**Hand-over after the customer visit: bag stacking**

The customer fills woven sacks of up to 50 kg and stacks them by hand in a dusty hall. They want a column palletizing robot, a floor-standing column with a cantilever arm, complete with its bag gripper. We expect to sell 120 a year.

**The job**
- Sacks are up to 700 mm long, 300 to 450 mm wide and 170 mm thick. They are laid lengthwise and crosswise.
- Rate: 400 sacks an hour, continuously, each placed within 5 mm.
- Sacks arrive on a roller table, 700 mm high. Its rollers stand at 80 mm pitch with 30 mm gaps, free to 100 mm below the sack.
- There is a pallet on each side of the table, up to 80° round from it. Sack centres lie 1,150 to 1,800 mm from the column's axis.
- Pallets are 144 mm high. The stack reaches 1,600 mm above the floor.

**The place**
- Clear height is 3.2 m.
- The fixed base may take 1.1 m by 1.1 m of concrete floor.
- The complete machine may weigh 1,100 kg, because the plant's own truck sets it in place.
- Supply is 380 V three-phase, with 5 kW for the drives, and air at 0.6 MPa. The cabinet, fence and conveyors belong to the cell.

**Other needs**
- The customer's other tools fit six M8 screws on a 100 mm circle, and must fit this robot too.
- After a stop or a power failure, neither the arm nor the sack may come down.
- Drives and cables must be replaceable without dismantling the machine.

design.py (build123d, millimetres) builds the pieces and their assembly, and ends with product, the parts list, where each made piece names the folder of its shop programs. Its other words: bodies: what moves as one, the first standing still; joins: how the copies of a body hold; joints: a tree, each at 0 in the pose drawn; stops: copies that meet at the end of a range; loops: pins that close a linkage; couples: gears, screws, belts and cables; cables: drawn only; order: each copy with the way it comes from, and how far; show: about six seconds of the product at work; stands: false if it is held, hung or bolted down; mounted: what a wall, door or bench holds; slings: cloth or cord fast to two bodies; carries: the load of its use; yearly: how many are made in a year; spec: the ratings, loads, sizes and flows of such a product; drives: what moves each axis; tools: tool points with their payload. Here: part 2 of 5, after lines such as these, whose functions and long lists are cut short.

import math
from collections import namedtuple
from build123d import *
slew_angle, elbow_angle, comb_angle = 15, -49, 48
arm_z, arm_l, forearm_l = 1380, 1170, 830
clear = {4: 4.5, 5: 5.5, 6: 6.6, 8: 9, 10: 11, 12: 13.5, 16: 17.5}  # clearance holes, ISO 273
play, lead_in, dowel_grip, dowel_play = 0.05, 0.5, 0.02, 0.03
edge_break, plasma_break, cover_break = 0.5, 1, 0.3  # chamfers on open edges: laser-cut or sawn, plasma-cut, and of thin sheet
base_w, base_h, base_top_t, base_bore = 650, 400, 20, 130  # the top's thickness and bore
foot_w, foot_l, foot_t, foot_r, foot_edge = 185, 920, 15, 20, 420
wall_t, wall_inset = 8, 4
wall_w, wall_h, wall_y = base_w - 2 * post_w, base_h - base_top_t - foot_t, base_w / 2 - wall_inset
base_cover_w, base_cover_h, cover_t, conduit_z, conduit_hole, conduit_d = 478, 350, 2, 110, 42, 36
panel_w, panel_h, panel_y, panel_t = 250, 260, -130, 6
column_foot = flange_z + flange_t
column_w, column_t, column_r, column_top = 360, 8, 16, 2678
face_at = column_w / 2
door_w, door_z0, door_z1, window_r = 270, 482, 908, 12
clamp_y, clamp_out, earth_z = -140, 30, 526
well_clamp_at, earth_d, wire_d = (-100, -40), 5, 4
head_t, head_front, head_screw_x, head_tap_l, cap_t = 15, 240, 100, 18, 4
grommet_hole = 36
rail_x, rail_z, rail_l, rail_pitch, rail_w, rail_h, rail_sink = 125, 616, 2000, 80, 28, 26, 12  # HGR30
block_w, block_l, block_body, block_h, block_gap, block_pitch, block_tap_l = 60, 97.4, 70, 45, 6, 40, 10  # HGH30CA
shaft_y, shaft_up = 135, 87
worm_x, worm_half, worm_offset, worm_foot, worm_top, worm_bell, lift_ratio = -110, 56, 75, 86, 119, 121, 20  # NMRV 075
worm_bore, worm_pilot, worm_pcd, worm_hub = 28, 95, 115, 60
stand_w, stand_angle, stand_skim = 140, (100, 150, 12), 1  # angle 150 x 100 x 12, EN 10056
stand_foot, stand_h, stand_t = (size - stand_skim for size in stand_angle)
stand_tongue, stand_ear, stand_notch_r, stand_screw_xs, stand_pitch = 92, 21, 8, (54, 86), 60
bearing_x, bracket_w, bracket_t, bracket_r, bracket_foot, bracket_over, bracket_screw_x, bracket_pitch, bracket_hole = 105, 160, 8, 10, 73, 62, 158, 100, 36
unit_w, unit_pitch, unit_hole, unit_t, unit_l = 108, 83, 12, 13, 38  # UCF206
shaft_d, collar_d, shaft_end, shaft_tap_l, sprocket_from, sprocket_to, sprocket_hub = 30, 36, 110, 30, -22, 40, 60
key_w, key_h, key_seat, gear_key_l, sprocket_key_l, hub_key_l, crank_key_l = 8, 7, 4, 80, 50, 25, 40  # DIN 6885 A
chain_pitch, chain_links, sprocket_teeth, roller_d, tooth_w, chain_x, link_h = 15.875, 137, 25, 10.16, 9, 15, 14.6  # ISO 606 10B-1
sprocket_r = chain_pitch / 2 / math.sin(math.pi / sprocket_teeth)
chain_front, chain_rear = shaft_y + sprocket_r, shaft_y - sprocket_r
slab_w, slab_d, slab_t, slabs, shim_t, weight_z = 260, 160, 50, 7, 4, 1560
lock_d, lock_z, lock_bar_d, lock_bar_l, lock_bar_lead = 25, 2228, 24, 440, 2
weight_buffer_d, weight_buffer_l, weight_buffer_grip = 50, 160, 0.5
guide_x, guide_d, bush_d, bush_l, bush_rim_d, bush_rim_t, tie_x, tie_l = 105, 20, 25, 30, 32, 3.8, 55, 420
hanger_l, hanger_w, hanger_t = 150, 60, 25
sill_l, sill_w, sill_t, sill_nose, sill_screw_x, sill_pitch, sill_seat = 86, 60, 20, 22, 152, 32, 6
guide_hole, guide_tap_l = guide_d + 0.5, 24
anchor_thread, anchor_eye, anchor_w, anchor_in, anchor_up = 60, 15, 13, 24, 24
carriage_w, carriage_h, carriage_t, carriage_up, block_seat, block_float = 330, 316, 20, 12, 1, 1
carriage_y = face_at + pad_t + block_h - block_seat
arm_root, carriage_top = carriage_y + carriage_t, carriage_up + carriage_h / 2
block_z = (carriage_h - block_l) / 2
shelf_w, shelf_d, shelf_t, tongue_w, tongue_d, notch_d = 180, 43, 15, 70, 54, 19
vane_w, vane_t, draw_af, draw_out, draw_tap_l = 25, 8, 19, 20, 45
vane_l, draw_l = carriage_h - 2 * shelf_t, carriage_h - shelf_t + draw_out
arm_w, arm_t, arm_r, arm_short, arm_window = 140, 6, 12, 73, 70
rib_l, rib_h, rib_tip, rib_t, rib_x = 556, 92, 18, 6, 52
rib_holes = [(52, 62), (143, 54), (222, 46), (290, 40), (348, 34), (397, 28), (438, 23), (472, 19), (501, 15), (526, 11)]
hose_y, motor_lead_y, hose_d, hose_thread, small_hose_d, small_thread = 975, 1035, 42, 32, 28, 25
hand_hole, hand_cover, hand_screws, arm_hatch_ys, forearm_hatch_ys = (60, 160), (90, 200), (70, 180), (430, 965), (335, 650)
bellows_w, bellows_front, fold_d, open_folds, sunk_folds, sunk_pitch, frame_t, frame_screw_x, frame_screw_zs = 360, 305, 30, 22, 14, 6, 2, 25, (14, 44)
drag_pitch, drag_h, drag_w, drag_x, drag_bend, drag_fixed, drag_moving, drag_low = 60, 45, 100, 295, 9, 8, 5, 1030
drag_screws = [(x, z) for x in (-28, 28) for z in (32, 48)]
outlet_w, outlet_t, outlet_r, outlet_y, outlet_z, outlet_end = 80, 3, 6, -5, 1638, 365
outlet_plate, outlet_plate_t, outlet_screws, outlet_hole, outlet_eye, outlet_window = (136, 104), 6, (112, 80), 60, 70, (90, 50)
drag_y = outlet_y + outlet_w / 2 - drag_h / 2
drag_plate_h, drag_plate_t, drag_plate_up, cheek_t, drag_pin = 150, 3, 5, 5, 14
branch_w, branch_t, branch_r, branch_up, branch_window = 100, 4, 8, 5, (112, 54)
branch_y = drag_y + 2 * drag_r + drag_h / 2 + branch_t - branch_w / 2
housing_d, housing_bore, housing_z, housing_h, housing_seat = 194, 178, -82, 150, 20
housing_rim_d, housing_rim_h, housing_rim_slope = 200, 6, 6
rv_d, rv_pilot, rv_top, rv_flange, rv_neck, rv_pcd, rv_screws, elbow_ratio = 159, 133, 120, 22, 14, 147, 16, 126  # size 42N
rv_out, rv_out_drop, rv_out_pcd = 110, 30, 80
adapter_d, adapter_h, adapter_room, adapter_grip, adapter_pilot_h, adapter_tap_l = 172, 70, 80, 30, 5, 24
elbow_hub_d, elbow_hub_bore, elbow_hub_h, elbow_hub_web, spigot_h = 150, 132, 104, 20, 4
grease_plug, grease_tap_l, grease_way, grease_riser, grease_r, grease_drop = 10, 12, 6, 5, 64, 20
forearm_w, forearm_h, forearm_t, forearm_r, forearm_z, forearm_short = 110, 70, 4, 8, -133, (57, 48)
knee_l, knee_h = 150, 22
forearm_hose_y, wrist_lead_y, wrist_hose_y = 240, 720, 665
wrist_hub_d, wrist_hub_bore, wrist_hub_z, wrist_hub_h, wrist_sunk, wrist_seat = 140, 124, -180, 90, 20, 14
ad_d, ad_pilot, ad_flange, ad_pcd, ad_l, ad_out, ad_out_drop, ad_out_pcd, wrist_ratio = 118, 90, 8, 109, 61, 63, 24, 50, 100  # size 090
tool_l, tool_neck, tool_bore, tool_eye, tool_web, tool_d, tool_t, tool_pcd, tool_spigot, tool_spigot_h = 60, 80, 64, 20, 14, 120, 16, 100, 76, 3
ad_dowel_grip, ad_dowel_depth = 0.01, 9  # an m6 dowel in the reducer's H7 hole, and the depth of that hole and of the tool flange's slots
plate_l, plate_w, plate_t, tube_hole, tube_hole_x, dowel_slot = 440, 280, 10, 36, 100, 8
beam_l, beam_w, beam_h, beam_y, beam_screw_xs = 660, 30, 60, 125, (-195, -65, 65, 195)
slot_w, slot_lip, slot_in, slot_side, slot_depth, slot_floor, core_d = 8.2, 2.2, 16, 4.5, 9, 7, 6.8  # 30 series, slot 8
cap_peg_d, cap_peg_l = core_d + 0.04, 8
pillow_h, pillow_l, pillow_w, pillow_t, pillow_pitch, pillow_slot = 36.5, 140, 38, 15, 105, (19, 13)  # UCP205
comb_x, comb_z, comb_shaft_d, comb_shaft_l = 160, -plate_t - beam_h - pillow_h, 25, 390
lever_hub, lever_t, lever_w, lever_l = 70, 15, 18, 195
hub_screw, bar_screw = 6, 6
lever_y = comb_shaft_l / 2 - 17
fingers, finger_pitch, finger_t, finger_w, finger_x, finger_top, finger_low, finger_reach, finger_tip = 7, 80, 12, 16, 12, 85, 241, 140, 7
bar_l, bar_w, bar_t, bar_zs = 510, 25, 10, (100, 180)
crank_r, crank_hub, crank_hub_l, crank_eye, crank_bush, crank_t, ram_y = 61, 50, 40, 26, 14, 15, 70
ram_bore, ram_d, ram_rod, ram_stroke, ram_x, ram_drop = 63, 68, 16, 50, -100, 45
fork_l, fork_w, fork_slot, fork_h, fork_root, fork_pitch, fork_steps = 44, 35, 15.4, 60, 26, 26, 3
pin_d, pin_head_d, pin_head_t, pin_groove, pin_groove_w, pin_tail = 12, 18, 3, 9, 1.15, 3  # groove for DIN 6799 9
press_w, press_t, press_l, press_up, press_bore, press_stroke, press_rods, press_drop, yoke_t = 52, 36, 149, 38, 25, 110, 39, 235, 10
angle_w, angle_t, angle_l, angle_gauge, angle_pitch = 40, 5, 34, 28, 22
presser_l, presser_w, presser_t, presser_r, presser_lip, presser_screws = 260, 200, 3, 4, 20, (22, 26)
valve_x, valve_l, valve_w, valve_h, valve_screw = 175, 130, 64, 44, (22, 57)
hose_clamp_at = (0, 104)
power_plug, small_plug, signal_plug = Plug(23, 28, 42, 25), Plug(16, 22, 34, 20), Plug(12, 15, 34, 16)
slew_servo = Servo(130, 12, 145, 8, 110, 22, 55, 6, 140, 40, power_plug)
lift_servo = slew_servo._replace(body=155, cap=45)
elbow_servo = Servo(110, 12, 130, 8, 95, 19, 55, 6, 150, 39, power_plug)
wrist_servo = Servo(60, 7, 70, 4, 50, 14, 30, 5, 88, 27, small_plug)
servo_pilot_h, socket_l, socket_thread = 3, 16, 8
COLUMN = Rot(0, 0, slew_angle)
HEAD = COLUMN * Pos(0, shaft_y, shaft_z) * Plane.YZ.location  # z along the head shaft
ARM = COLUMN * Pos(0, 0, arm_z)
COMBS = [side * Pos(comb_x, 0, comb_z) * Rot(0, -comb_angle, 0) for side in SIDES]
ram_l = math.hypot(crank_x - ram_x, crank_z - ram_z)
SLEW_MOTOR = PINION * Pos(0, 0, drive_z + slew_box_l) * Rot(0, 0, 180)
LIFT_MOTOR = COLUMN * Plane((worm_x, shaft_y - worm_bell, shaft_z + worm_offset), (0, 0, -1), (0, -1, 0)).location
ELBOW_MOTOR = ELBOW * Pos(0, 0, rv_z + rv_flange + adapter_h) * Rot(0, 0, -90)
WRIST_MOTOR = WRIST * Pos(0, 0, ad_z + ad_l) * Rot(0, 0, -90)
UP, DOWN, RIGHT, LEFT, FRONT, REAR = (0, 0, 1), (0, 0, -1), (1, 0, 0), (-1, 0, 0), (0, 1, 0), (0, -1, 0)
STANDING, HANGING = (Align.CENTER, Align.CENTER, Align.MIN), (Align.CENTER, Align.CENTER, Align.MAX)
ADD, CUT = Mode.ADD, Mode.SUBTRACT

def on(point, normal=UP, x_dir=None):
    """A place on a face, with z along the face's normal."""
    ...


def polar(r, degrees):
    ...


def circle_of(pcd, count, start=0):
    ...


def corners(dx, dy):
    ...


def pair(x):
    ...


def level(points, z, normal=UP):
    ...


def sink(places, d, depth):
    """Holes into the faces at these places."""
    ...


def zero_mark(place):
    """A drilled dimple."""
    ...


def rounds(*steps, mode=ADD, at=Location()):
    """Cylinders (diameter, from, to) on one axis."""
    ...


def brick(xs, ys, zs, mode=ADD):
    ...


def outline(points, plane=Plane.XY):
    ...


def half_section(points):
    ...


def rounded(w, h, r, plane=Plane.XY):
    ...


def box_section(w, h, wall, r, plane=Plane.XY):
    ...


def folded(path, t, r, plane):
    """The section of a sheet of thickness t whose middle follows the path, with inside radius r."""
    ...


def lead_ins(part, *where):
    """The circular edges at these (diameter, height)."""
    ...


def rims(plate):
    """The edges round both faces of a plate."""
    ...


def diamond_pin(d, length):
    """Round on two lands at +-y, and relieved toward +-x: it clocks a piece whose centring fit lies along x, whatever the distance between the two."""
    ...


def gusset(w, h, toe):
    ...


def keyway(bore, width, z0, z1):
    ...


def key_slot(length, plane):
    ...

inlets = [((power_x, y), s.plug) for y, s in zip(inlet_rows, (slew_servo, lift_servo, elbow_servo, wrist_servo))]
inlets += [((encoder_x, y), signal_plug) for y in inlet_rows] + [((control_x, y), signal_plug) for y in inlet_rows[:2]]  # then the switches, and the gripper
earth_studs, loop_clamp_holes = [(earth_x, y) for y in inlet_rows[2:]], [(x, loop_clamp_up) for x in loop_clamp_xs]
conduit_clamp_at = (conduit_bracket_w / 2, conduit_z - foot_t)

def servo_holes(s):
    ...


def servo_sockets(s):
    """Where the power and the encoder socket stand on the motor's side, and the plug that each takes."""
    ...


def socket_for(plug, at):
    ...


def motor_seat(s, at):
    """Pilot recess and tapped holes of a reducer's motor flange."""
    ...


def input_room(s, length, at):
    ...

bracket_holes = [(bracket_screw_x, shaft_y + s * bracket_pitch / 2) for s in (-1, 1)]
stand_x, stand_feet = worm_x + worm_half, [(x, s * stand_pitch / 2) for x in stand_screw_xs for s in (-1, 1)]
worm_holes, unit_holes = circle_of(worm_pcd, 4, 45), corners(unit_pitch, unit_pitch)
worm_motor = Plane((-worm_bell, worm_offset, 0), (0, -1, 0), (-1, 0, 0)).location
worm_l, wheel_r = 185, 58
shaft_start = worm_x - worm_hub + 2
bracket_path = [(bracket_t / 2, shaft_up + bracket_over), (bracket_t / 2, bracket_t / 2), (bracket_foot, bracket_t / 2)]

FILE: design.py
def make_worm_gearbox():
    """z along the hollow shaft, y up, the motor toward -x."""
    with BuildPart() as p:
        with BuildSketch():
            with Locations((0, (worm_top - worm_foot) / 2)):
                RectangleRounded(2 * worm_foot, worm_top + worm_foot, 8)
        extrude(amount=worm_half, both=True)
        for side in (-1, 1):  # the cast recess, with its cooling ribs, round each lobed output flange
            with BuildSketch(Plane.XY.offset(side * worm_half)):
                with Locations((0, (worm_top - worm_foot) / 2)):
                    RectangleRounded(2 * worm_foot - 16, worm_top + worm_foot - 16, 6)
                Circle(worm_pcd / 2 + 2, mode=CUT)
                with PolarLocations(worm_pcd / 2, 8):
                    Circle(11, mode=CUT)
            extrude(amount=-side * 20, mode=CUT)
            for y in range(-50, worm_top - 15, 15):
                brick((-worm_foot, worm_foot), (y - 2, y + 2), (side * (worm_half - 20), side * (worm_half - 5)))
            sink(level(circle_of(worm_pcd, 8), side * worm_half, (0, 0, side)), 8, 16)
        rounds((worm_pilot - play, -worm_hub, worm_hub))
        rounds((76, -worm_hub, -worm_half), (76, worm_half, worm_hub), mode=CUT)
        rounds((84, worm_foot - worm_bell, 0), at=worm_motor)
        extrude(rounded(lift_servo.flange, lift_servo.flange, 8, Plane(worm_motor)), -20)
        rounds((56, -worm_bell - worm_foot - 3, -worm_bell - worm_foot), at=worm_motor)
        rounds((45 + 2 * play, -worm_hub, worm_hub), (2 * wheel_r + 2, -15 - play, 15 + play), mode=CUT)
        input_room(lift_servo, worm_l, worm_motor)
        motor_seat(lift_servo, worm_motor)
    return p.part


def make_worm_wheel():
    with BuildPart() as p:
        rounds((45, -worm_hub, worm_hub), (2 * (worm_offset - lift_servo.shaft / 2 - 7.5), -15, 15))
        rounds((worm_bore, -worm_hub, worm_hub), mode=CUT)
        keyway(worm_bore, key_w + 0.02, -worm_hub, worm_hub)
    return p.part


stand_bore = on((0, shaft_up, 0), LEFT)
stand_cheeks, stand_soles = [stand_bore * place for place in level(worm_holes, 0)], [on((x, stand_t, z), FRONT) for x, z in stand_feet]
stand_notch = (stand_foot, stand_w - stand_tongue)
stand_notches = [(stand_ear + stand_foot / 2, s * stand_w / 2) for s in (-1, 1)]


def make_gearbox_stand():
    """Milled square on both outer faces, and screwed on, so that no weld pulls it. x runs along its foot, which reaches between the chains; y is up."""
    # The rolled angle's root and toe radii are left off
    with BuildPart() as p:
        extrude(outline([(0, 0), (stand_foot, 0), (stand_foot, stand_t), (stand_t, stand_t), (stand_t, stand_h), (0, stand_h)]), stand_w / 2, both=True)
        with BuildSketch(Plane.XZ):
            with Locations(*stand_notches):
                RectangleRounded(*stand_notch, stand_notch_r)
        extrude(amount=-stand_t, mode=CUT)
        sink([stand_bore], worm_pilot, stand_t)
        chamfer(p.edges().filter_by(GeomType.CIRCLE).group_by(Axis.X)[0], lead_in)
        sink(stand_cheeks, clear[8], stand_t)
        sink(stand_soles, clear[10], stand_t)
    return p.part


def make_bearing_stand():
    with BuildPart() as p:
        extrude(folded(bracket_path, bracket_t, bracket_r, Plane.XZ), bracket_w / 2, both=True)
        sink([on((bracket_t, 0, shaft_up), RIGHT)], bracket_hole, bracket_t)
        sink([on((bracket_t, y, shaft_up + z), RIGHT) for y, z in unit_holes], clear[10], bracket_t)
        sink(level([(x - bearing_x, y - shaft_y) for x, y in bracket_holes], bracket_t), clear[10], bracket_t)
    return p.part


def make_flange_bearing():
    with BuildPart() as p:
        extrude(rounded(unit_w, unit_w, 12), -unit_t)
        rounds((78, -31, 0))
        rounds((44 + 2 * play, -31, 0), (54, -24 - play, -8 + play), mode=CUT)
        sink(level(unit_holes, 0), unit_hole, unit_t)
    return p.part


flange_grub, pillow_grub = on((-shaft_d / 2 - 6, 0, -unit_l + 3), LEFT), on((0, -comb_shaft_d / 2 - 6, 17), REAR)


def make_flange_bearing_ring():
    with BuildPart() as p:
        rounds((44, -unit_l - 1, -1), (53, -24, -8))
        rounds((shaft_d, -unit_l - 1, 0), mode=CUT)
        sink([flange_grub * Pos(0, 0, 2)], 6, 9)
    return p.part


shaft_keys = [(worm_bore, worm_x, gear_key_l), (shaft_d, (sprocket_from + sprocket_to) / 2, sprocket_key_l)]
shaft_steps = [(worm_bore - 0.02, shaft_start, worm_x + worm_hub), (collar_d, worm_x + worm_hub, sprocket_from), (shaft_d - 0.02, sprocket_from, shaft_end)]


def key_seat_at(d, z):
    return on((d / 2 - key_seat, 0, z), RIGHT, UP)


def make_head_shaft():
    with BuildPart() as p:
        rounds(*shaft_steps)
        ends = p.edges().filter_by(GeomType.CIRCLE).sort_by(Axis.Z)
        chamfer([ends[0], ends[-1]], 1)
        for d, z, length in shaft_keys:
            extrude(key_slot(length, Plane(key_seat_at(d, z))), key_h, mode=CUT)
        sink([on((0, 0, shaft_start), DOWN)], 10, shaft_tap_l)
    return p.part


def parallel_key(length):
    with BuildPart() as p:
        extrude(key_slot(length, Plane.XY), key_h)
    return p.part


sprocket_set_z = 30


def make_sprocket():
    with BuildPart() as p:
        rounds((sprocket_hub, sprocket_from, sprocket_to))
        for side in (-1, 1):
            with BuildSketch(Plane.XY.offset(side * chain_x)):
                Circle(sprocket_r + 4.5)
                with PolarLocations(sprocket_r, sprocket_teeth):
                    Circle(roller_d / 2 + 0.15, mode=CUT)
                    Polygon((-2.6, -4.5), (6, -9), (6, 9), (-2.6, 4.5), align=None, mode=CUT)
            extrude(amount=tooth_w / 2, both=True)
        rounds((shaft_d, sprocket_from, sprocket_to), mode=CUT)
        keyway(shaft_d, key_w + 0.02, sprocket_from, sprocket_to)
        sink([on((sprocket_hub / 2, 0, sprocket_set_z), RIGHT)], 8, sprocket_hub / 2)
    return p.part


def make_chain_anchor():
    """Threaded tensioner with an eye for the chain's connecting link."""
    with BuildPart() as p:
        rounds((12, -anchor_thread, 0))
        with BuildSketch(Plane.YZ):
            with Locations((0, 10)):
                SlotOverall(26, link_h, rotation=90)
            with Locations((0, anchor_eye)):
                Circle(2.6, mode=CUT)
        extrude(amount=anchor_w / 2, both=True)
    return p.part


def make_chain_end():
    """The connecting link at each end of a chain; its lower pin, on the origin, goes through an anchor's eye."""
    with BuildPart() as p:
        for side in (-1, 1):
            with BuildSketch(Plane.YZ.offset(side * (anchor_w / 2 + 0.2))):
                with Locations((0, chain_pitch / 2)):
                    SlotCenterToCenter(chain_pitch, link_h - 1, rotation=90)
            extrude(amount=side * 1.6)
        for z in (0, chain_pitch):
            rounds((5.08, -9.8, 9.8), at=on((0, 0, z), RIGHT))
    return p.part


def make_weight_slab():
    with BuildPart() as p:
        Box(slab_w, slab_d, slab_t, align=STANDING)
        sink(level(pair(guide_x), slab_t), bush_d, slab_t)
        sink(level(pair(tie_x), slab_t), clear[16], slab_t)
    return p.part


def make_lock_slab():
    """Before a chain or the lift's motor comes off, the carriage is set down on its buffers, and the lock bar goes in by the top hatch, through this slab and into the front wall."""
    with BuildPart() as p:
        add(make_weight_slab())
        sink([on((0, slab_d / 2, slab_t / 2), FRONT)], lock_d, slab_d)
    return p.part


def make_lock_bar():
    """Carries the counterweight between the top hatch's sill and the front wall, from which it then stands out 8, short of the chains. Otherwise it is kept in the base."""
    with BuildPart() as p:
        rounds((lock_bar_d, 0, lock_bar_l))
        chamfer(p.edges().filter_by(GeomType.CIRCLE), lock_bar_lead)
    return p.part


def make_weight_buffer():
    """Grips a guide rod under the head plate, and stops the counterweight when it runs on after the carriage has landed."""
    with BuildPart() as p:
        rounds((weight_buffer_d, -weight_buffer_l, 0))
        rounds((guide_d - weight_buffer_grip, -weight_buffer_l, 0), mode=CUT)
    return p.part


def make_weight_shim():
    """Makes room between two slabs for the bushes' rims, which are shut in there."""
    with BuildPart() as p:
        Box(slab_w, slab_d, shim_t, align=STANDING)
        sink(level(pair(guide_x), shim_t), bush_rim_d + 1, shim_t)
        sink(level(pair(tie_x), shim_t), clear[16], shim_t)
    return p.part


def make_weight_hanger():
    with BuildPart() as p:
        Box(hanger_l, hanger_w, hanger_t, align=STANDING)
        sink(level(pair(tie_x), hanger_t), clear[16], hanger_t)
        sink(level(pair(chain_x), hanger_t), 12, hanger_t)
    return p.part


bush_bore, bush_fit = guide_d + 0.4, bush_d + 0.1


def make_guide_bush():
    with BuildPart() as p:
        rounds((bush_rim_d, 0, bush_rim_t), (bush_fit, -bush_l, 0))
        chamfer(p.edges().sort_by(Axis.Z)[0], lead_in)
        rounds((bush_bore, -bush_l, bush_rim_t), mode=CUT)
    return p.part


guide_l = column_top + head_t - 1 - (column_foot + sill_t - sill_seat)


def make_guide_rod():
    with BuildPart() as p:
        rounds((guide_d, 0, guide_l))
        sink([on((0, 0, 0), DOWN)], 8, guide_tap_l)
    return p.part


sill_taps = [(sill_screw_x - guide_x, s * sill_pitch / 2) for s in (-1, 1)]


def make_guide_sill():
    """Carries a guide rod's foot over the flange's well."""
    with BuildPart() as p:
        brick((-sill_nose, sill_l - sill_nose), (-sill_w / 2, sill_w / 2), (0, sill_t))
        sink(level([(0, 0)], sill_t), guide_hole, sill_seat)
        sink(level([(0, 0)], sill_t), clear[8], sill_t)
        sink(level(sill_taps, sill_t), 8, sill_t)
    return p.part


# ================================================================ carriage and arm
blocks_at = corners(2 * rail_x, 2 * block_z)
block_holes = [(x + dx, z + dz) for x, z in blocks_at for dx, dz in corners(block_pitch, block_pitch)]
frame_holes = [(s * frame_screw_x, carriage_h / 2 - z) for s in (-1, 1) for z in frame_screw_zs]
seat_edges = {1: rail_x - block_w / 2 - play, -1: rail_x - block_w / 2 - block_float}
back_break = plasma_break + block_seat  # deeper on the back, so that the seats keep a chamfer
arm_tube_l = arm_l - arm_short - arm_root
rv_holes, rv_out_holes, rv_dowel = circle_of(rv_pcd, rv_screws, 180 / rv_screws), circle_of(rv_out_pcd, 6), polar(rv_out_pcd / 2, 30)
ad_holes, (ad_dowel, *ad_out_holes) = circle_of(ad_pcd, 8, 22.5), circle_of(ad_out_pcd, 8)  # ISO 9409-1-50-7-M6
tool_holes, tool_dowel = circle_of(tool_pcd, 6, 30), (tool_pcd / 2, 0)


def make_carriage_plate():
    """Its back, with the seats of the blocks, is on top. Only the right blocks lie against a shoulder."""
    with BuildPart() as p:
        extrude(rounded(carriage_w, carriage_h, 4), carriage_t)
        chamfer(rims(p).group_by(Axis.Z)[0], plasma_break)
        chamfer(rims(p).group_by(Axis.Z)[-1], back_break)
        for side, edge in seat_edges.items():
            brick((side * edge, side * carriage_w / 2), (-carriage_h / 2, carriage_h / 2), (carriage_t - block_seat, carriage_t), CUT)
        sink(level(block_holes, carriage_t), clear[8], carriage_t)
        sink(level(frame_holes, carriage_t), 6, carriage_t)
    return p.part


shelf_holes = [(s * chain_x, carriage_y - chain_front) for s in (-1, 1)]


def make_carriage_shelf():
    with BuildPart() as p:
        brick((-shelf_w / 2, shelf_w / 2), (0, shelf_d), (0, shelf_t))
        brick((-tongue_w / 2, tongue_w / 2), (0, tongue_d), (0, shelf_t))
        fillet(p.edges().filter_by(Axis.Z).filter_by_position(Axis.Y, 1, tongue_d), 4)
        sink(level(shelf_holes, shelf_t), clear[12], shelf_t)
    return p.part


def make_buffer_shelf():
    """The two draw nuts reach down through its notch."""
    with BuildPart() as p:
        brick((-shelf_w / 2, shelf_w / 2), (0, shelf_d), (0, shelf_t))
        brick((-tongue_w / 2, tongue_w / 2), (shelf_d - notch_d, shelf_d), (0, shelf_t), CUT)
        fillet(p.edges().filter_by(Axis.Z).filter_by_position(Axis.Y, 1, shelf_d), 4)
    return p.part


def make_switch_vane():
    """Joins the two shelves' edges, so that a lift switch, once reached, stays covered right into the buffers."""
    with BuildPart() as p:
        Box(vane_w, vane_t, vane_l, align=STANDING)
    return p.part


def make_draw_nut():
    """Bears under the upper shelf and draws a chain's anchor down. Its end stands out under the carriage, where a spanner reaches it from the front, also on the buffers."""
    with BuildPart() as p:
        with BuildSketch():
            RegularPolygon(draw_af / 2, 6, major_radius=False)
        extrude(amount=-draw_l)
        sink([Location()], 12, draw_tap_l)
    return p.part


def hand_taps(ys, z):
    return [on((dx, y + dy, z), DOWN) for y in ys for dx, dy in corners(*hand_screws)]


def hand_holes(ys, z, wall):
    """Windows in a tube's underside, by which the leads and their plugs are handed round the corners."""
    for y in ys:
        extrude(rounded(*hand_hole, window_r, Plane((0, y, z))), wall, mode=CUT)
    sink(hand_taps(ys, z), 5, wall)


def make_arm_hatch():
    with BuildPart() as p:
        extrude(rounded(*hand_cover, 6), cover_t)
        sink(level(corners(*hand_screws), cover_t), clear[5], cover_t)
    return p.part


arm_hatches = [y - arm_root for y in arm_hatch_ys]


def make_arm_tube():
    with BuildPart() as p:
        extrude(box_section(arm_w, arm_w, arm_t, arm_r, Plane.XZ), arm_tube_l, dir=FRONT)
        sink([on((0, arm_l - arm_root, arm_w / 2))], housing_d, arm_w)
        sink([on((arm_w / 2, branch_y - arm_root, branch_up), RIGHT)], arm_window, arm_t)
        sink([on((0, hose_y - arm_root, arm_w / 2))], hose_thread, arm_t)
        sink([on((0, motor_lead_y - arm_root, arm_w / 2))], grommet_hole, arm_t)
        hand_holes(arm_hatches, -arm_w / 2, arm_t)
    return p.part


rib_eyes = {d: (x, (rib_h - (rib_h - rib_tip) * x / rib_l) / 2) for x, d in rib_holes}  # halfway up the taper


def make_arm_rib():
    with BuildPart() as p:
        extrude(outline([(0, 0), (rib_l, 0), (rib_l, rib_tip), (0, rib_h)]), rib_t)
        fillet(p.edges().filter_by(Axis.Z).group_by(Axis.X)[-1].sort_by(Axis.Y)[-1], 8)
        for d, eye in rib_eyes.items():
            sink(level([eye], rib_t), d, rib_t)
        chamfer(rims(p), edge_break)
    return p.part


branch_l, outlet_l = outlet_end - arm_w / 2, outlet_end - face_at - outlet_plate_t
branch_window_at = (drag_x - arm_w / 2, branch_w / 2 - branch_t - branch_window[1] / 2)
branch_holes = [(drag_x - arm_w / 2 + x, drag_low + drag_moving * drag_pitch + z - arm_z - branch_up) for x, z in drag_screws]
outlet_window_at = (drag_x - face_at - outlet_plate_t, outlet_w / 2 - outlet_r - outlet_window[1] / 2)
drag_plate_z = drag_low + drag_fixed * drag_pitch + drag_plate_up


def make_arm_branch():
    with BuildPart() as p:
        extrude(box_section(branch_w, branch_w, branch_t, branch_r, Plane.YZ), branch_l)
        extrude(rounded(*branch_window, 6, Plane((*branch_window_at, -branch_w / 2))), branch_r + 1, mode=CUT)
        sink([on((x, branch_w / 2, z), FRONT) for x, z in branch_holes], clear[6], branch_t)
    return p.part


def make_outlet_tube():
    with BuildPart() as p:
        extrude(box_section(outlet_w, outlet_w, outlet_t, outlet_r, Plane.YZ), outlet_l)
        extrude(rounded(*outlet_window, 6, Plane((*outlet_window_at, -outlet_w / 2))), outlet_t, mode=CUT)
    return p.part


def make_outlet_plate():
    with BuildPart() as p:
        extrude(rounded(*outlet_plate, 6), outlet_plate_t)
        sink(level([(0, 0)], outlet_plate_t), outlet_eye, outlet_plate_t)
        sink(level(corners(*outlet_screws), outlet_plate_t), clear[6], outlet_plate_t)
    return p.part


def make_drag_plate():
    with BuildPart() as p:
        extrude(rounded(drag_w + 6, drag_plate_h, 4, Plane((0, drag_plate_h / 2, 0))), drag_plate_t)
        sink(level([(x, z - drag_plate_up) for x, z in drag_screws], drag_plate_t), clear[6], drag_plate_t)
    return p.part


def tube_cap(w, wall, r):
    with BuildPart() as p:
        extrude(rounded(w, w, r), 4)
        chamfer(p.edges().group_by(Axis.Z)[-1], 1.5)
        extrude(box_section(w - 2 * wall, w - 2 * wall, 2, r - wall), -12)
    return p.part


def drag_headings(rolled=0):
    """Which way each link points, when the bend has rolled so many links toward the fixed end."""
    return [-90] * (drag_fixed - rolled) + [-90 + 180 * (k + 0.5) / drag_bend for k in range(drag_bend)] + [90] * (drag_moving + rolled)


def drag_bends(rolled=0):
    headings = [-90] + drag_headings(rolled)
    return [b - a for a, b in zip(headings, headings[1:])]


drag_pins = [Vector(0, drag_fixed * drag_pitch)]
for heading in drag_headings():
    drag_pins.append(drag_pins[-1] + Vector(polar(drag_pitch, heading)))
drag_taps = [on((drag_h / 2, y, z), RIGHT) for z, y in drag_screws]


def cheeks(pins, at, toward):
    """A link end's two cheeks: the inner pair with pins, or the outer pair with their holes."""
    r, outer = drag_h / 2 - 0.5, drag_w / 2 - cheek_t
    for side in (-1, 1):
        with BuildSketch(Plane.XY.offset(side * (outer - pins * (cheek_t + 0.2)))) as s:
            with Locations(at):
                Circle(r)
                Rectangle(drag_pitch / 2 + 6, 2 * r, rotation=toward, align=(Align.MIN, Align.CENTER))
                if not pins:
                    Circle(drag_pin / 2 + 0.1, mode=CUT)
        extrude(s.sketch, side * cheek_t)
        if pins:
            rounds((drag_pin, *sorted((side * (outer - 1), side * (drag_w / 2 + 1)))), at=Pos(*at))


def drag_link(pins):
    """Bridge type, inner and outer links by turns: z across the chain, x along it."""
    # The faces that stop each link at the least radius are left off
    half, bridge = drag_w / 2 - pins * (cheek_t + 0.2), (drag_pitch / 2 - 6, drag_pitch / 2 + 6)
    with BuildPart() as p:
        cheeks(pins, (0, 0), 0)
        cheeks(pins, (drag_pitch, 0), 180)
        brick(bridge, (0.5 - drag_h / 2, drag_h / 2 - 0.5), (-half, half))
        brick(bridge, (5 - drag_h / 2, drag_h / 2 - 5), (2 * cheek_t - drag_w / 2, drag_w / 2 - 2 * cheek_t), CUT)
    return p.part


def drag_end(pins):
    """End bracket, with a tapped pad on its +x side."""
    half = drag_w / 2 - pins * (cheek_t + 0.2)
    with BuildPart() as p:
        cheeks(pins, (0, 0), 90)
        brick((drag_h / 2 - 8, drag_h / 2), (24, 56), (-half, half))
        sink(drag_taps, 6, 8)
    return p.part


bellows_l = column_top - arm_z - carriage_top


def make_bellows():
    """Open toward the column. Its own weight makes the lowest folds sink together. A steel frame with a tab ends it above and below."""
    # A fold opens to 50 and is pressed flat to 2. With the buffers squeezed, the carriage draws it to 1736 and leaves it 80.
    # It is drawn at one length, with a thick skin and without the stiffeners that slide on the rail pads
    back, skin = face_at + 6, 3

    def channel(inset, width, z):
        x, y = bellows_w / 2 - inset, bellows_front - inset
        return outline([(x, back), (x, y), (-x, y), (-x, back), (width - x, back), (width - x, y - width), (x - width, y - width), (x - width, back)], Plane.XY.offset(z))

    sunk = [frame_t + k * sunk_pitch / 2 for k in range(2 * sunk_folds)]
    start = frame_t + sunk_folds * sunk_pitch
    heights = sunk + [start + k * (bellows_l - frame_t - start) / (2 * open_folds) for k in range(2 * open_folds + 1)]
    with BuildPart() as p:
        loft([channel(k % 2 * (fold_d - skin), skin, z) for k, z in enumerate(heights)], ruled=True)
        for z, y in ((0, carriage_y + 4), (bellows_l - frame_t, head_front - 10)):
            extrude(channel(0, fold_d, z), frame_t, dir=UP)
            brick((-bellows_w / 2, bellows_w / 2), (y, bellows_front), (z, z + frame_t))
        brick((-40, 40), (arm_root, arm_root + frame_t), (-frame_screw_zs[-1] - 12, 0))
        brick((-120, 120), (head_front, head_front + frame_t), (bellows_l, bellows_l + head_t))
        sink([on((x, arm_root + frame_t, z - carriage_h / 2), FRONT) for x, z in frame_holes], clear[6], frame_t)
        sink([on((s * head_screw_x, head_front + frame_t, bellows_l + head_t / 2), FRONT) for s in (-1, 1)], clear[6], frame_t)
    return p.part


# ================================================================ elbow, forearm and wrist
# Each pair of drilled marks stands in line at the axis's zero, which is set by them after a motor is changed.
housing_mark, elbow_mark = on((housing_rim_d / 2, 0, housing_rim_h - 2.5), RIGHT), on((elbow_hub_d / 2, 0, spigot_h - 6), RIGHT)
wrist_mark, tool_mark = on((wrist_hub_d / 2, 0, 6), RIGHT), on((tool_d / 2, 0, tool_t - 6), RIGHT)

def make_elbow_housing():
    with BuildPart() as p:
        rounds((housing_rim_d, 0, housing_rim_h), (housing_d, 0, housing_h))
        with Locations((0, 0, housing_rim_h)):
            Cone(housing_rim_d / 2, housing_d / 2, housing_rim_slope, align=STANDING)
        rounds((rv_pilot, 0, housing_seat), (housing_bore, housing_seat, housing_h), mode=CUT)
        chamfer(lead_ins(p, (housing_rim_d, 0), (housing_d, housing_h), (housing_bore, housing_h), (rv_pilot, housing_seat), (rv_pilot, 0)), 1)
        sink(level(rv_holes, housing_seat), 6, housing_seat)
        zero_mark(housing_mark)
    return p.part


seal_cord, seal_z, rv_input_l = 2.5, rv_flange + 6, 100
seal_bore = rv_top - 4
face_seal, face_cord, face_groove_w, face_groove_h = 101, 2, 2.7, 1.55  # under the motor's flange and under the output
# Grease goes in by the plug in the hub's web until it comes out by the adapter's top plug, and is drained the same way.
grease_inlet, grease_vent = on((0, 0, -elbow_hub_web), DOWN), on((0, grease_r, adapter_h))
grease_cross = on((0, adapter_d / 2, adapter_h - grease_drop), FRONT)


def seal_groove(z):
    with BuildSketch(Plane.XY.offset(z)) as s:
        Circle((face_seal + face_cord + face_groove_w) / 2)
        Circle((face_seal + face_cord - face_groove_w) / 2, mode=CUT)
    extrude(s.sketch, -face_groove_h, mode=CUT)


def make_elbow_reducer():
    with BuildPart() as p:
        rounds((rv_pilot - play, -housing_seat - 2, 0), (rv_d, 0, rv_flange), (rv_top - play, rv_flange, rv_flange + rv_neck))
        rounds((rv_top, seal_z - 1.7, seal_z + 1.7), mode=CUT)
        rounds((seal_bore, seal_z - 1.7, seal_z + 1.7))
        rounds((rv_out + 2 * play, -housing_seat - 2, rv_flange + rv_neck), (rv_out + 13, -10 - play, 14 + play), mode=CUT)
        sink(level(rv_holes, rv_flange), clear[6], rv_flange)
    return p.part


def make_elbow_output():
    with BuildPart() as p:
        rounds((rv_out - 0.04, -rv_out_drop, rv_flange + 6), (rv_out + 12, -10, 14))
        input_room(elbow_servo, rv_input_l, Pos(0, 0, rv_flange + adapter_h))
        rounds((12, -rv_out_drop, 0), mode=CUT)
        sink(level(rv_out_holes, -rv_out_drop, DOWN), 10, 20)
        sink(level([rv_dowel], -rv_out_drop, DOWN), 8 + dowel_play, 11)
    return p.part


def o_ring(bore, cord):
    with BuildPart() as p:
        Torus((bore + cord) / 2, cord / 2)
    return p.part


def make_motor_adapter():
    with BuildPart() as p:
        rounds((adapter_d, 0, adapter_h))
        rounds((rv_top, 0, rv_neck + 1), (adapter_room, 0, adapter_h), (elbow_servo.pilot, adapter_h - adapter_pilot_h, adapter_h), mode=CUT)
        chamfer(lead_ins(p, (adapter_d, 0), (adapter_d, adapter_h), (rv_top, 0), (elbow_servo.pilot, adapter_h)), 1)
        seal_groove(adapter_h)
        sink([grease_vent, grease_cross], grease_plug, grease_tap_l)
        sink([grease_vent], grease_riser, grease_drop)
        sink([grease_cross], grease_way, adapter_d / 2)
        sink(level(rv_holes, adapter_h), clear[6], adapter_h)
        sink(level(rv_holes, adapter_h), 11, adapter_h - adapter_grip)
        sink(level(servo_holes(elbow_servo), adapter_h), 8, adapter_tap_l)
    return p.part


def make_elbow_hub():
    """z = 0 is the face that lies on the reducer's output."""
    bottom = spigot_h - elbow_hub_h
    with BuildPart() as p:
        rounds((elbow_hub_d, bottom, spigot_h))
        rounds((rv_out, 0, spigot_h), (grease_plug, -elbow_hub_web, 0), (elbow_hub_bore, bottom, -elbow_hub_web), mode=CUT)
        chamfer(lead_ins(p, (elbow_hub_d, bottom), (elbow_hub_d, spigot_h), (rv_out, spigot_h), (elbow_hub_bore, bottom)), 1)
        seal_groove(0)
        zero_mark(elbow_mark)
        sink(level(rv_out_holes, 0), clear[10], elbow_hub_web)
        sink(level([rv_dowel], 0), 8 - dowel_grip, elbow_hub_web)
    return p.part


def make_forearm_tube():
    with BuildPart() as p:
        extrude(box_section(forearm_w, forearm_h, forearm_t, forearm_r, Plane.XZ.offset(-forearm_short[0])), forearm_l - sum(forearm_short), dir=FRONT)
        sink([on((0, 0, forearm_h / 2))], elbow_hub_d, forearm_h)
        sink([on((0, forearm_l, forearm_h / 2))], wrist_hub_d, forearm_h)
        for y, d in ((forearm_hose_y, hose_thread), (wrist_hose_y, small_thread), (wrist_lead_y, grommet_hole)):
            sink([on((0, y, forearm_h / 2))], d, forearm_t)
        hand_holes(forearm_hatch_ys, -forearm_h / 2, forearm_t)
    return p.part


def make_forearm_knee():
    with BuildPart() as p:
        extrude(gusset(knee_l, knee_h, 4), wall_t)
    return p.part


def make_wrist_hub():
    seat = wrist_sunk + wrist_seat
    with BuildPart() as p:
        rounds((wrist_hub_d, 0, wrist_hub_h))
        rounds((wrist_hub_bore, 0, wrist_sunk), (ad_pilot, wrist_sunk, seat), (wrist_hub_bore, seat, wrist_hub_h), mode=CUT)
        chamfer(lead_ins(p, *[(d, z) for d in (wrist_hub_d, wrist_hub_bore) for z in (0, wrist_hub_h)], (ad_pilot, seat), (ad_pilot, wrist_sunk)), 1)
        sink(level(ad_holes, seat), 5, wrist_seat)
        zero_mark(wrist_mark)
    return p.part


ad_input_l = 45


def make_wrist_reducer():
    top = Pos(0, 0, ad_l)
    with BuildPart() as p:
        rounds((ad_pilot - play, -wrist_seat - 2, 0), (ad_d, 0, ad_flange), (ad_pilot, ad_flange, ad_l))
        rounds((ad_out + 2 * play, -wrist_seat - 2, 0), (ad_out + 13, -8 - play, ad_l - ad_input_l + 12 + play), mode=CUT)
        input_room(wrist_servo, ad_input_l, top)
        motor_seat(wrist_servo, top)
        sink(level(ad_holes, ad_flange), clear[5], ad_flange)
    return p.part


def make_wrist_output():
    with BuildPart() as p:
        rounds((ad_out - 0.04, -ad_out_drop, 0), (ad_out + 12, -8, ad_l - ad_input_l + 12))
        input_room(wrist_servo, ad_input_l, Pos(0, 0, ad_l))
        sink(level(ad_out_holes, -ad_out_drop, DOWN), 6, 14)
        sink(level([ad_dowel], -ad_out_drop, DOWN), 6 - ad_dowel_grip, ad_dowel_depth)
    return p.part


def make_tool_flange():
    """z = 0 is the tool face: six M8 on a 100 circle. Nothing stands out of it, so that any tool with these holes fits."""
    top = tool_l + spigot_h
    with BuildPart() as p:
        rounds((tool_d, 0, tool_t), (tool_neck, tool_t, top))
        rounds((tool_spigot, 0, tool_spigot_h), (tool_bore, 0, tool_l - tool_web), (tool_eye, 0, top), (ad_out, tool_l, top), mode=CUT)
        chamfer(lead_ins(p, (tool_spigot, 0), (tool_d, 0), (tool_d, tool_t), (tool_neck, top), (ad_out, top)), lead_in)
        sink(level(ad_out_holes, tool_l), clear[6], tool_web)
        with BuildSketch(Plane.XY.offset(tool_l)):  # the reducer's pilot centres the flange, and its dowel in this radial slot only clocks it
            with Locations(ad_dowel):
                SlotOverall(dowel_slot, 6 + dowel_play)
        extrude(amount=-ad_dowel_depth, mode=CUT)
        sink(level(tool_holes, tool_t), 8, tool_t)
        with BuildSketch():  # the gripper's spigot ring centres it, and its dowel in this slot only clocks it
            with Locations(tool_dowel):
                SlotOverall(dowel_slot, 6 + dowel_play)
        extrude(amount=ad_dowel_depth, mode=CUT)
        zero_mark(tool_mark)
    return p.part


# ================================================================ gripper
beam_holes = [(x, s * beam_y) for s in (-1, 1) for x in beam_screw_xs]
# The shut combs stand 344 apart. For wider bags each fork moves on by one hole and its pillow blocks as far along the slots: 396, 448, 500.
fork_rows = [[(s * (ram_x + (k - 0.5) * fork_pitch), s * ram_y) for k in range(fork_steps + 2)] for s in (1, -1)]
fork_holes = fork_rows[0][:2] + fork_rows[1][:2]
gripper_holes = [(x, y) for x, y in tool_holes if abs(y) < ram_y - ram_d / 2]  # the four of the flange's holes that a key reaches between the cylinders
presser_holes = corners(*presser_screws)
angle_holes = [(-press_t / 2 - angle_gauge, s * angle_pitch / 2) for s in (-1, 1)]
valve_feet = [(-s * valve_screw[0], s * valve_screw[1]) for s in (-1, 1)]
valve_holes = [(s * valve_x + x, y) for s in (1, -1) for x, y in valve_feet]
tube_holes = [(s * tube_hole_x, 0) for s in (-1, 1)]


def make_gripper_plate():
    with BuildPart() as p:
        extrude(rounded(plate_l, plate_w, 8), -plate_t)
        chamfer(rims(p), edge_break)
        seat = tool_spigot - play - dowel_grip  # the spigot ring is pressed in here
        sink(level([(0, 0)], 0), seat, tool_spigot_h)
        chamfer(lead_ins(p, (seat, 0)), lead_in)
        sink(level(tube_holes, 0), tube_hole, plate_t)
        sink(level(beam_holes + fork_rows[0] + fork_rows[1] + gripper_holes, 0), clear[8], plate_t)
        extrude(rounded(press_t + 2, press_w + 2, 6), -plate_t, mode=CUT)
        sink(level([hose_clamp_at], 0), clear[6], plate_t)
        sink(level(valve_holes + angle_holes, 0), 5, plate_t)
        sink(level([tool_dowel], 0), 6 - dowel_grip, plate_t)
    return p.part


def make_spigot_ring():
    """Pressed into the gripper's plate, it centres the gripper in the tool flange's recess."""
    top = tool_spigot_h - 0.5
    with BuildPart() as p:
        rounds((tool_spigot - play, -tool_spigot_h, top))
        rounds((tool_bore, -tool_spigot_h, top), mode=CUT)
        chamfer(lead_ins(p, (tool_spigot - play, -tool_spigot_h), (tool_spigot - play, top)), lead_in)
    return p.part


def beam_outline():
    """Round the 30 x 60 profile, in and out of its six slots."""
    slot = [(-slot_w / 2, 0), (-slot_w / 2, slot_lip), (-slot_in / 2, slot_lip), (-slot_in / 2, slot_side), (-slot_floor / 2, slot_depth)]
    slot += [(-u, depth) for u, depth in reversed(slot)]
    w, h, c = beam_w / 2, beam_h / 2, 1.5
    half = [(c - w, -h), *[(u, depth - h) for u, depth in slot], (w - c, -h), (w, c - h)]
    half += [(w - depth, z + u) for z in (-w, w) for u, depth in slot] + [(w, h - c)]
    return half + [(-y, -z) for y, z in half]


beam_void = [(4, -8.5), (11, -2), (11, 2), (4, 8.5), (-4, 8.5), (-11, 2), (-11, -2), (-4, -8.5)]


def make_beam():
    with BuildPart() as p:
        extrude(outline(beam_outline(), Plane.YZ), beam_l / 2, both=True)
        extrude(outline(beam_void, Plane.YZ), beam_l / 2, both=True, mode=CUT)
        sink([on((beam_l / 2, 0, s * beam_w / 2), RIGHT) for s in (-1, 1)], core_d, beam_l)
    return p.part


def make_beam_cap():
    """Two pegs press into the profile's cores: a round one centres the cap, and a diamond one takes up what the cores' pitch strays."""
    with BuildPart() as p:
        extrude(rounded(beam_w, beam_h, 2), 4)
        rounds((cap_peg_d, -cap_peg_l, 0), at=Pos(0, -beam_w / 2, 0))
        chamfer(p.edges().sort_by(Axis.Z)[0], lead_in)
        with Locations(on((0, beam_w / 2, 0), DOWN, FRONT)):
            add(diamond_pin(cap_peg_d, cap_peg_l))
    return p.part


def make_slot_nut():
    """Its shoulders are on z = 0, under the lips."""
    side = [(slot_in / 2 - 0.3, 0), (slot_in / 2 - 0.3, slot_lip - slot_side), (5, -5)]
    with BuildPart() as p:
        extrude(outline(side + [(-y, z) for y, z in reversed(side)], Plane.YZ), 10, both=True)
        sink([on((0, 0, 0))], 8, 5)
    return p.part


def make_pillow_block():
    """The shaft runs along z; the foot is at +y."""
    with BuildPart() as p:
        brick((-pillow_l / 2, pillow_l / 2), (pillow_h - pillow_t, pillow_h), (-pillow_w / 2, pillow_w / 2))
        rounds((68, -13, 13))
        brick((-34, 34), (0, pillow_h), (-13, 13))
        rounds((34 + 2 * play, -pillow_w / 2, pillow_w / 2), (47, -7 - play, 7 + play), mode=CUT)
        with BuildSketch(Plane.XZ.offset(-pillow_h)):
            with Locations(*pair(pillow_pitch / 2)):
                SlotOverall(*pillow_slot)
        extrude(amount=pillow_t, mode=CUT)
    return p.part


def make_pillow_ring():
    with BuildPart() as p:
        rounds((34, -14, 22), (46, -7, 7))
        rounds((comb_shaft_d, -14, 22), mode=CUT)
        sink([pillow_grub], 6, 7)
    return p.part


comb_keys = [(-lever_y, hub_key_l), (ram_y, crank_key_l), (lever_y, hub_key_l)]


def make_comb_shaft():
    with BuildPart() as p:
        rounds((comb_shaft_d - 0.02, -comb_shaft_l / 2, comb_shaft_l / 2))
        chamfer(p.edges().filter_by(GeomType.CIRCLE), lead_in)
        for z, length in comb_keys:
            extrude(key_slot(length, Plane(key_seat_at(comb_shaft_d, z))), key_h, mode=CUT)
    return p.part


lever_x = finger_x + finger_w + bar_t  # the face that carries the bars
lever_taps = [on((lever_x, -z, 0), LEFT) for z in bar_zs]


def hub_set(hub):
    return on((-hub / 2, 0, 0), LEFT)


def keyed_eye(hub, t):
    """Bore, keyway toward +x and set screw of a hub on the comb shaft."""
    rounds((comb_shaft_d, -t / 2, t / 2), mode=CUT)
    keyway(comb_shaft_d, key_w, -t / 2, t / 2)
    sink([hub_set(hub)], hub_screw, hub / 2)


def make_comb_lever():
    """Drawn as it hangs when the comb is shut: x outward, y up."""
    hub = lever_hub / 2
    with BuildPart() as p:
        with BuildSketch():
            Circle(hub)
            Polygon((0, -hub + 5), (lever_x, -65), (lever_x, -lever_l), (lever_x + lever_w, -lever_l), (lever_x + lever_w, -40), polar(hub, 17), (0, 0), align=None)
        extrude(amount=lever_t / 2, both=True)
        keyed_eye(lever_hub, lever_t)
        sink(lever_taps, bar_screw, lever_w)
    return p.part


crank_angle = 90 - comb_angle / 2
crank_pin = polar(crank_r, crank_angle)


def make_crank():
    with BuildPart() as p:
        with BuildSketch():
            Circle(crank_hub / 2)
            with Locations(crank_pin):
                Circle(crank_eye / 2)
            flank = math.degrees(math.acos((crank_hub - crank_eye) / 2 / crank_r))
            sides = [(polar(crank_hub / 2, a), Vector(crank_pin) + Vector(polar(crank_eye / 2, a))) for a in (crank_angle - flank, crank_angle + flank)]
            Polygon(sides[0][0], sides[0][1], sides[1][1], sides[1][0], align=None)
        extrude(amount=crank_t / 2, both=True)
        rounds((crank_hub, -crank_hub_l / 2, crank_hub_l / 2))
        keyed_eye(crank_hub, crank_hub_l)
        sink(level([crank_pin], crank_t / 2), crank_bush, crank_t)
    return p.part


def make_comb_bar():
    with BuildPart() as p:
        Box(bar_l, bar_w, bar_t, align=STANDING)
        chamfer(rims(p), edge_break)
        sink(level(pair(lever_y), bar_t), clear[bar_screw], bar_t)
    return p.part


def make_finger():
    back, tip = finger_x + finger_w, finger_x - finger_reach
    with BuildPart() as p:
        with BuildSketch() as s:
            Polygon((back, -finger_top), (finger_x, -finger_top), (finger_x, finger_w - finger_low), (tip, finger_tip - finger_low), (tip, -finger_low), (back, -finger_low), align=None)
            fillet(s.vertices().group_by(Axis.X)[0], 3)
            fillet(s.vertices().group_by(Axis.X)[-1].sort_by(Axis.Y)[0], finger_w + 6)
            fillet(s.vertices().sort_by_distance((finger_x, finger_w - finger_low, 0))[0], 8)
        extrude(amount=finger_t / 2, both=True)
    return p.part


ram_back, ram_front, piston_t = 30, 156, 24
ram_ports = [on((ram_d / 2 + 8, 0, z), RIGHT) for z in (ram_back + 12, ram_front - 12)]
ram_room = (ram_back + 26, ram_back + 26 + piston_t + ram_stroke)
reed_switches = [Rot(0, 0, -45) * Pos(ram_d / 2 + 3, 0, z + 11) for z in ram_room]


def make_ram_barrel():
    """Its rear eye is the origin, on y; the rod leaves along z."""
    with BuildPart() as p:
        rounds((ram_d, ram_back, ram_front), (30, ram_front, ram_front + 14))
        rounds((crank_eye, -crank_t / 2, crank_t / 2), at=on((0, 0, 0), FRONT))
        brick((-crank_eye / 2, crank_eye / 2), (-crank_t / 2, crank_t / 2), (0, ram_back))
        for port in ram_ports:
            rounds((13, -10, 0), at=port)
        with Locations(*reed_switches):
            Box(8, 8, 22, align=HANGING)
        rounds((ram_bore, *ram_room), (ram_rod + 2 * play, ram_room[1], ram_front + 14), mode=CUT)
        sink([on((0, crank_t / 2, 0), FRONT)], pin_d, crank_t)
    return p.part


def make_ram_rod():
    """Piston, rod and clevis."""
    with BuildPart() as p:
        rounds((ram_bore - 2 * play, ram_room[0], ram_room[0] + piston_t), (ram_rod, ram_room[0], ram_l - 40))
        brick((-12, 12), (-fork_w / 2, fork_w / 2), (ram_l - 44, ram_l + 13))
        brick((-12, 12), (-fork_slot / 2, fork_slot / 2), (ram_l - 27, ram_l + 13), CUT)
        sink([on((0, fork_w / 2, ram_l), FRONT)], pin_d, fork_w)
    return p.part


def make_ram_fork():
    with BuildPart() as p:
        Box(fork_l, fork_w, fork_h, align=HANGING)
        brick((-fork_l / 2, fork_l / 2), (-fork_slot / 2, fork_slot / 2), (-fork_h, -fork_root), CUT)
        sink([on((0, fork_w / 2, -ram_drop), FRONT)], pin_d, fork_w)
        sink(level(pair(fork_pitch / 2), 0), 8, fork_root)
    return p.part


pin_grip = fork_w + 0.2


def make_clevis_pin():
    with BuildPart() as p:
        rounds((pin_head_d, 0, pin_head_t), (pin_d - play, -pin_grip, 0), (pin_groove, -pin_grip - pin_groove_w, -pin_grip), (pin_d - play, -pin_grip - pin_groove_w - pin_tail, -pin_grip - pin_groove_w))
        ends = p.edges().filter_by(GeomType.CIRCLE).sort_by(Axis.Z)
        chamfer([ends[0], ends[-1]], lead_in)
    return p.part


def make_pin_clip():
    with BuildPart() as p:
        rounds((18.5, 0, 1.1))
        rounds((pin_groove, 0, 1.1), mode=CUT)
        brick((0, 10), (-3.8, 3.8), (0, 1.1), CUT)
    return p.part


press_foot, press_piston_t = press_up - press_l, 18
press_room = (press_foot + 10, press_foot + 10 + press_piston_t + press_stroke)
press_ports = [on((-press_t / 2 - 8, y, press_foot + 14), LEFT) for y in (8, -8)]
press_taps = [on((-press_t / 2, s * angle_pitch / 2, -plate_t - angle_gauge), LEFT) for s in (-1, 1)]
press_guides = [Pos(0, s * press_rods / 2, 0) for s in (-1, 1)]


def make_press_barrel():
    """Its top stands up through the gripper's plate, in the hollow of the tool flange."""
    with BuildPart() as p:
        extrude(rounded(press_t, press_w, 6, Plane.XY.offset(press_up)), -press_l)
        for port in press_ports:
            rounds((10, -10, 0), at=port)
        rounds((press_bore, *press_room), (10 + 2 * play, press_foot, press_room[0]), mode=CUT)
        for guide in press_guides:
            rounds((8 + 2 * play, press_foot, press_up), mode=CUT, at=guide)
        sink(press_taps, 5, 8)
    return p.part


def make_press_rods():
    """Yoke, piston with its rod, and two guide rods."""
    with BuildPart() as p:
        extrude(rounded(press_t, press_w, 6, Plane.XY.offset(-press_drop)), yoke_t)
        rounds((10, -press_drop, press_room[0]), (press_bore - 2 * play, press_room[0], press_room[0] + press_piston_t))
        for guide in press_guides:
            rounds((8, -press_drop, press_up - press_stroke - 2), at=guide)
        sink(level(presser_holes, -press_drop, DOWN), 5, yoke_t)
    return p.part


angle_feet = [on((angle_gauge, angle_t, s * angle_pitch / 2), FRONT) for s in (-1, 1)]
angle_cheeks = [on((angle_t, angle_gauge, s * angle_pitch / 2), RIGHT) for s in (-1, 1)]


def make_press_bracket():
    with BuildPart() as p:
        extrude(outline([(0, 0), (angle_w, 0), (angle_w, angle_t), (angle_t, angle_t), (angle_t, angle_w), (0, angle_w)]), angle_l / 2, both=True)
        sink(angle_feet + angle_cheeks, clear[5], angle_t)
    return p.part


presser_path = [(s * (presser_w - presser_t) / 2, z) for s, z in ((-1, presser_lip), (-1, presser_t / 2), (1, presser_t / 2), (1, presser_lip))]


def make_presser():
    with BuildPart() as p:
        extrude(folded(presser_path, presser_t, presser_r, Plane.YZ), presser_l / 2, both=True)
        sink(level(presser_holes, presser_t), clear[5], presser_t)
    return p.part


valve_ports = [on((-valve_w / 2 - 6, y, 16), LEFT) for y in (-21, -7, 7, 21)]
valve_feeds = [on((0, s * 56, 15), (0, s, 0)) for s in (-1, 1)]
valve_socket = on((18, 48, 34), FRONT)


def valve_block(valves):
    """Sub-base with two push-in ports toward -x for each valve. The single one carries the terminal box, and passes the air on to the double one."""
    with BuildPart() as p:
        extrude(rounded(valve_w, valve_l, 3), 6)
        brick((-valve_w / 2, valve_w / 2), (-48, 48), (0, 24))
        for x in (-15, 15)[:valves]:
            brick((x - 11, x + 11), (-48, 48), (24, valve_h - 4))
            for y in (-34, 34):
                brick((x - 13, x + 13), (y - 15, y + 15), (26, valve_h))
        if valves == 1:
            brick((4, valve_w / 2), (-48, 48), (24, valve_h))
            socket_for(signal_plug, valve_socket)
        for port in valve_ports[-2 * valves:]:
            rounds((11, -10, 0), at=port)
        for feed in valve_feeds[valves - 1:]:
            rounds((16, -10, 0), at=feed)
        sink(level(valve_feet, 6), clear[5], 6)
    return p.part


# ================================================================ standard fasteners
def hex_socket(across, top, depth):
    with BuildSketch(Plane.XY.offset(top)) as s:
        RegularPolygon(across / 2, 6, major_radius=False)
    extrude(s.sketch, -depth, mode=CUT)


def cap_screw(d, length):
    head, key = {4: (7, 3), 5: (8.5, 4), 6: (10, 5), 8: (13, 6), 10: (16, 8), 12: (18, 10)}[d]
    with BuildPart() as p:
        rounds((head, 0, d), (d, -length, 0))
        ends = p.edges().filter_by(GeomType.CIRCLE).sort_by(Axis.Z)
        chamfer([ends[0], ends[-1]], 0.5)
        hex_socket(key, d, 0.55 * d)
    return p.part


def button_screw(d, length):
    head, high, key = {5: (9.5, 2.75, 3), 6: (10.5, 3.3, 4)}[d]
    with BuildPart() as p:
        rounds((head, 0, high), (d, -length, 0))
        fillet(p.edges().filter_by(GeomType.CIRCLE).sort_by(Axis.Z)[-1], 0.8 * high)
        hex_socket(key, high, 0.6 * high)
    return p.part


def sunk_screw(d, length):
    with BuildPart() as p:
        revolve(half_section([(0, 0), (1.12 * d, 0), (d / 2, -0.62 * d), (d / 2, -length), (0, -length)]))
        hex_socket(0.6 * d, 0, 0.4 * d)
    return p.part


def set_screw(d, length):
    with BuildPart() as p:
        rounds((d, -length, 0))
        chamfer(p.edges().sort_by(Axis.Z)[0], 0.6)
        hex_socket(d / 2, 0, 0.45 * d)
    return p.part


nut_h = {6: 5.2, 10: 8.4, 12: 10.8, 16: 14.8}


def nut(d, high=None):
    with BuildPart() as p:
        with BuildSketch():
            RegularPolygon({6: 10, 10: 16, 12: 18, 16: 24}[d] / 2, 6, major_radius=False, rotation=30)
            Circle(d / 2, mode=CUT)
        extrude(amount=high or nut_h[d])
    return p.part


def lock_nut(d):
    with BuildPart() as p:
        add(nut(d))
        rounds((1.45 * d, nut_h[d], nut_h[d] + 0.3 * d))
        rounds((d, 0, 2 * d), mode=CUT)
    return p.part


def washer(outer, bore, t):
    with BuildPart() as p:
        rounds((outer, 0, t))
        rounds((bore, 0, t), mode=CUT)
    return p.part


def stud(d, length):
    with BuildPart() as p:
        rounds((d, -length, 0))
        chamfer(p.edges().filter_by(GeomType.CIRCLE), 1)
    return p.part


def dowel(d, length):
    with BuildPart() as p:
        rounds((d, 0, length))
        chamfer(p.edges().filter_by(GeomType.CIRCLE), d / 10)
    return p.part


# ================================================================ places
# The floor studs are resin anchors; their 125 in the concrete are left off
FEET = [Rot(0, 0, a) * Pos(foot_edge - foot_w / 2, 0, 0) for a in (180, 0)]
WALLS = [Rot(0, 0, a) for a in (-90, 0, 90)]
REAR_WALL = on((0, -wall_y + wall_t, foot_t + wall_h / 2), REAR)
PANEL = on((0, panel_y, base_h - base_top_t - panel_h), REAR)
INLETS = [PANEL * Pos(*place, panel_t) for place, _ in inlets]
LOOP_CLAMPS = [PANEL * place for place in level(loop_clamp_holes, 0, DOWN)]
CONDUIT_BRACKET = on((clamp_out, wall_t - wall_y, foot_t), RIGHT)
CONDUIT_CLAMP = CONDUIT_BRACKET * on((*conduit_clamp_at, 0), DOWN, FRONT)
WELL_CLAMP = COLUMN * on((*well_clamp_at, column_foot), UP, FRONT)
STAND = COLUMN * on((stand_x, shaft_y, column_top + head_t), REAR)
RAILS = [COLUMN * on((s * rail_x, face_at, rail_z + rail_l / 2), FRONT, (0, 0, s)) for s in (-1, 1)]
CARRIAGE = ARM * on((0, arm_root, carriage_up), REAR)
WORM = HEAD * Pos(0, 0, worm_x)
DRAG = COLUMN * on((drag_x, drag_y, drag_low), RIGHT)
LINKS = [DRAG * Pos(pin) * Rot(0, 0, heading) for pin, heading in zip(drag_pins, drag_headings())]
SHAFTS = [comb * on((0, 0, 0), REAR) for comb in COMBS]  # x outward, y up, z along the shaft
MOTORS = [(SLEW_MOTOR, slew_servo), (LIFT_MOTOR, lift_servo), (ELBOW_MOTOR, elbow_servo), (WRIST_MOTOR, wrist_servo)]
SEATED = Pos(0, 0, socket_l - socket_thread)  # a plug on its socket
PLUGS = [frame * socket * SEATED for frame, s in MOTORS for socket, _ in servo_sockets(s)]
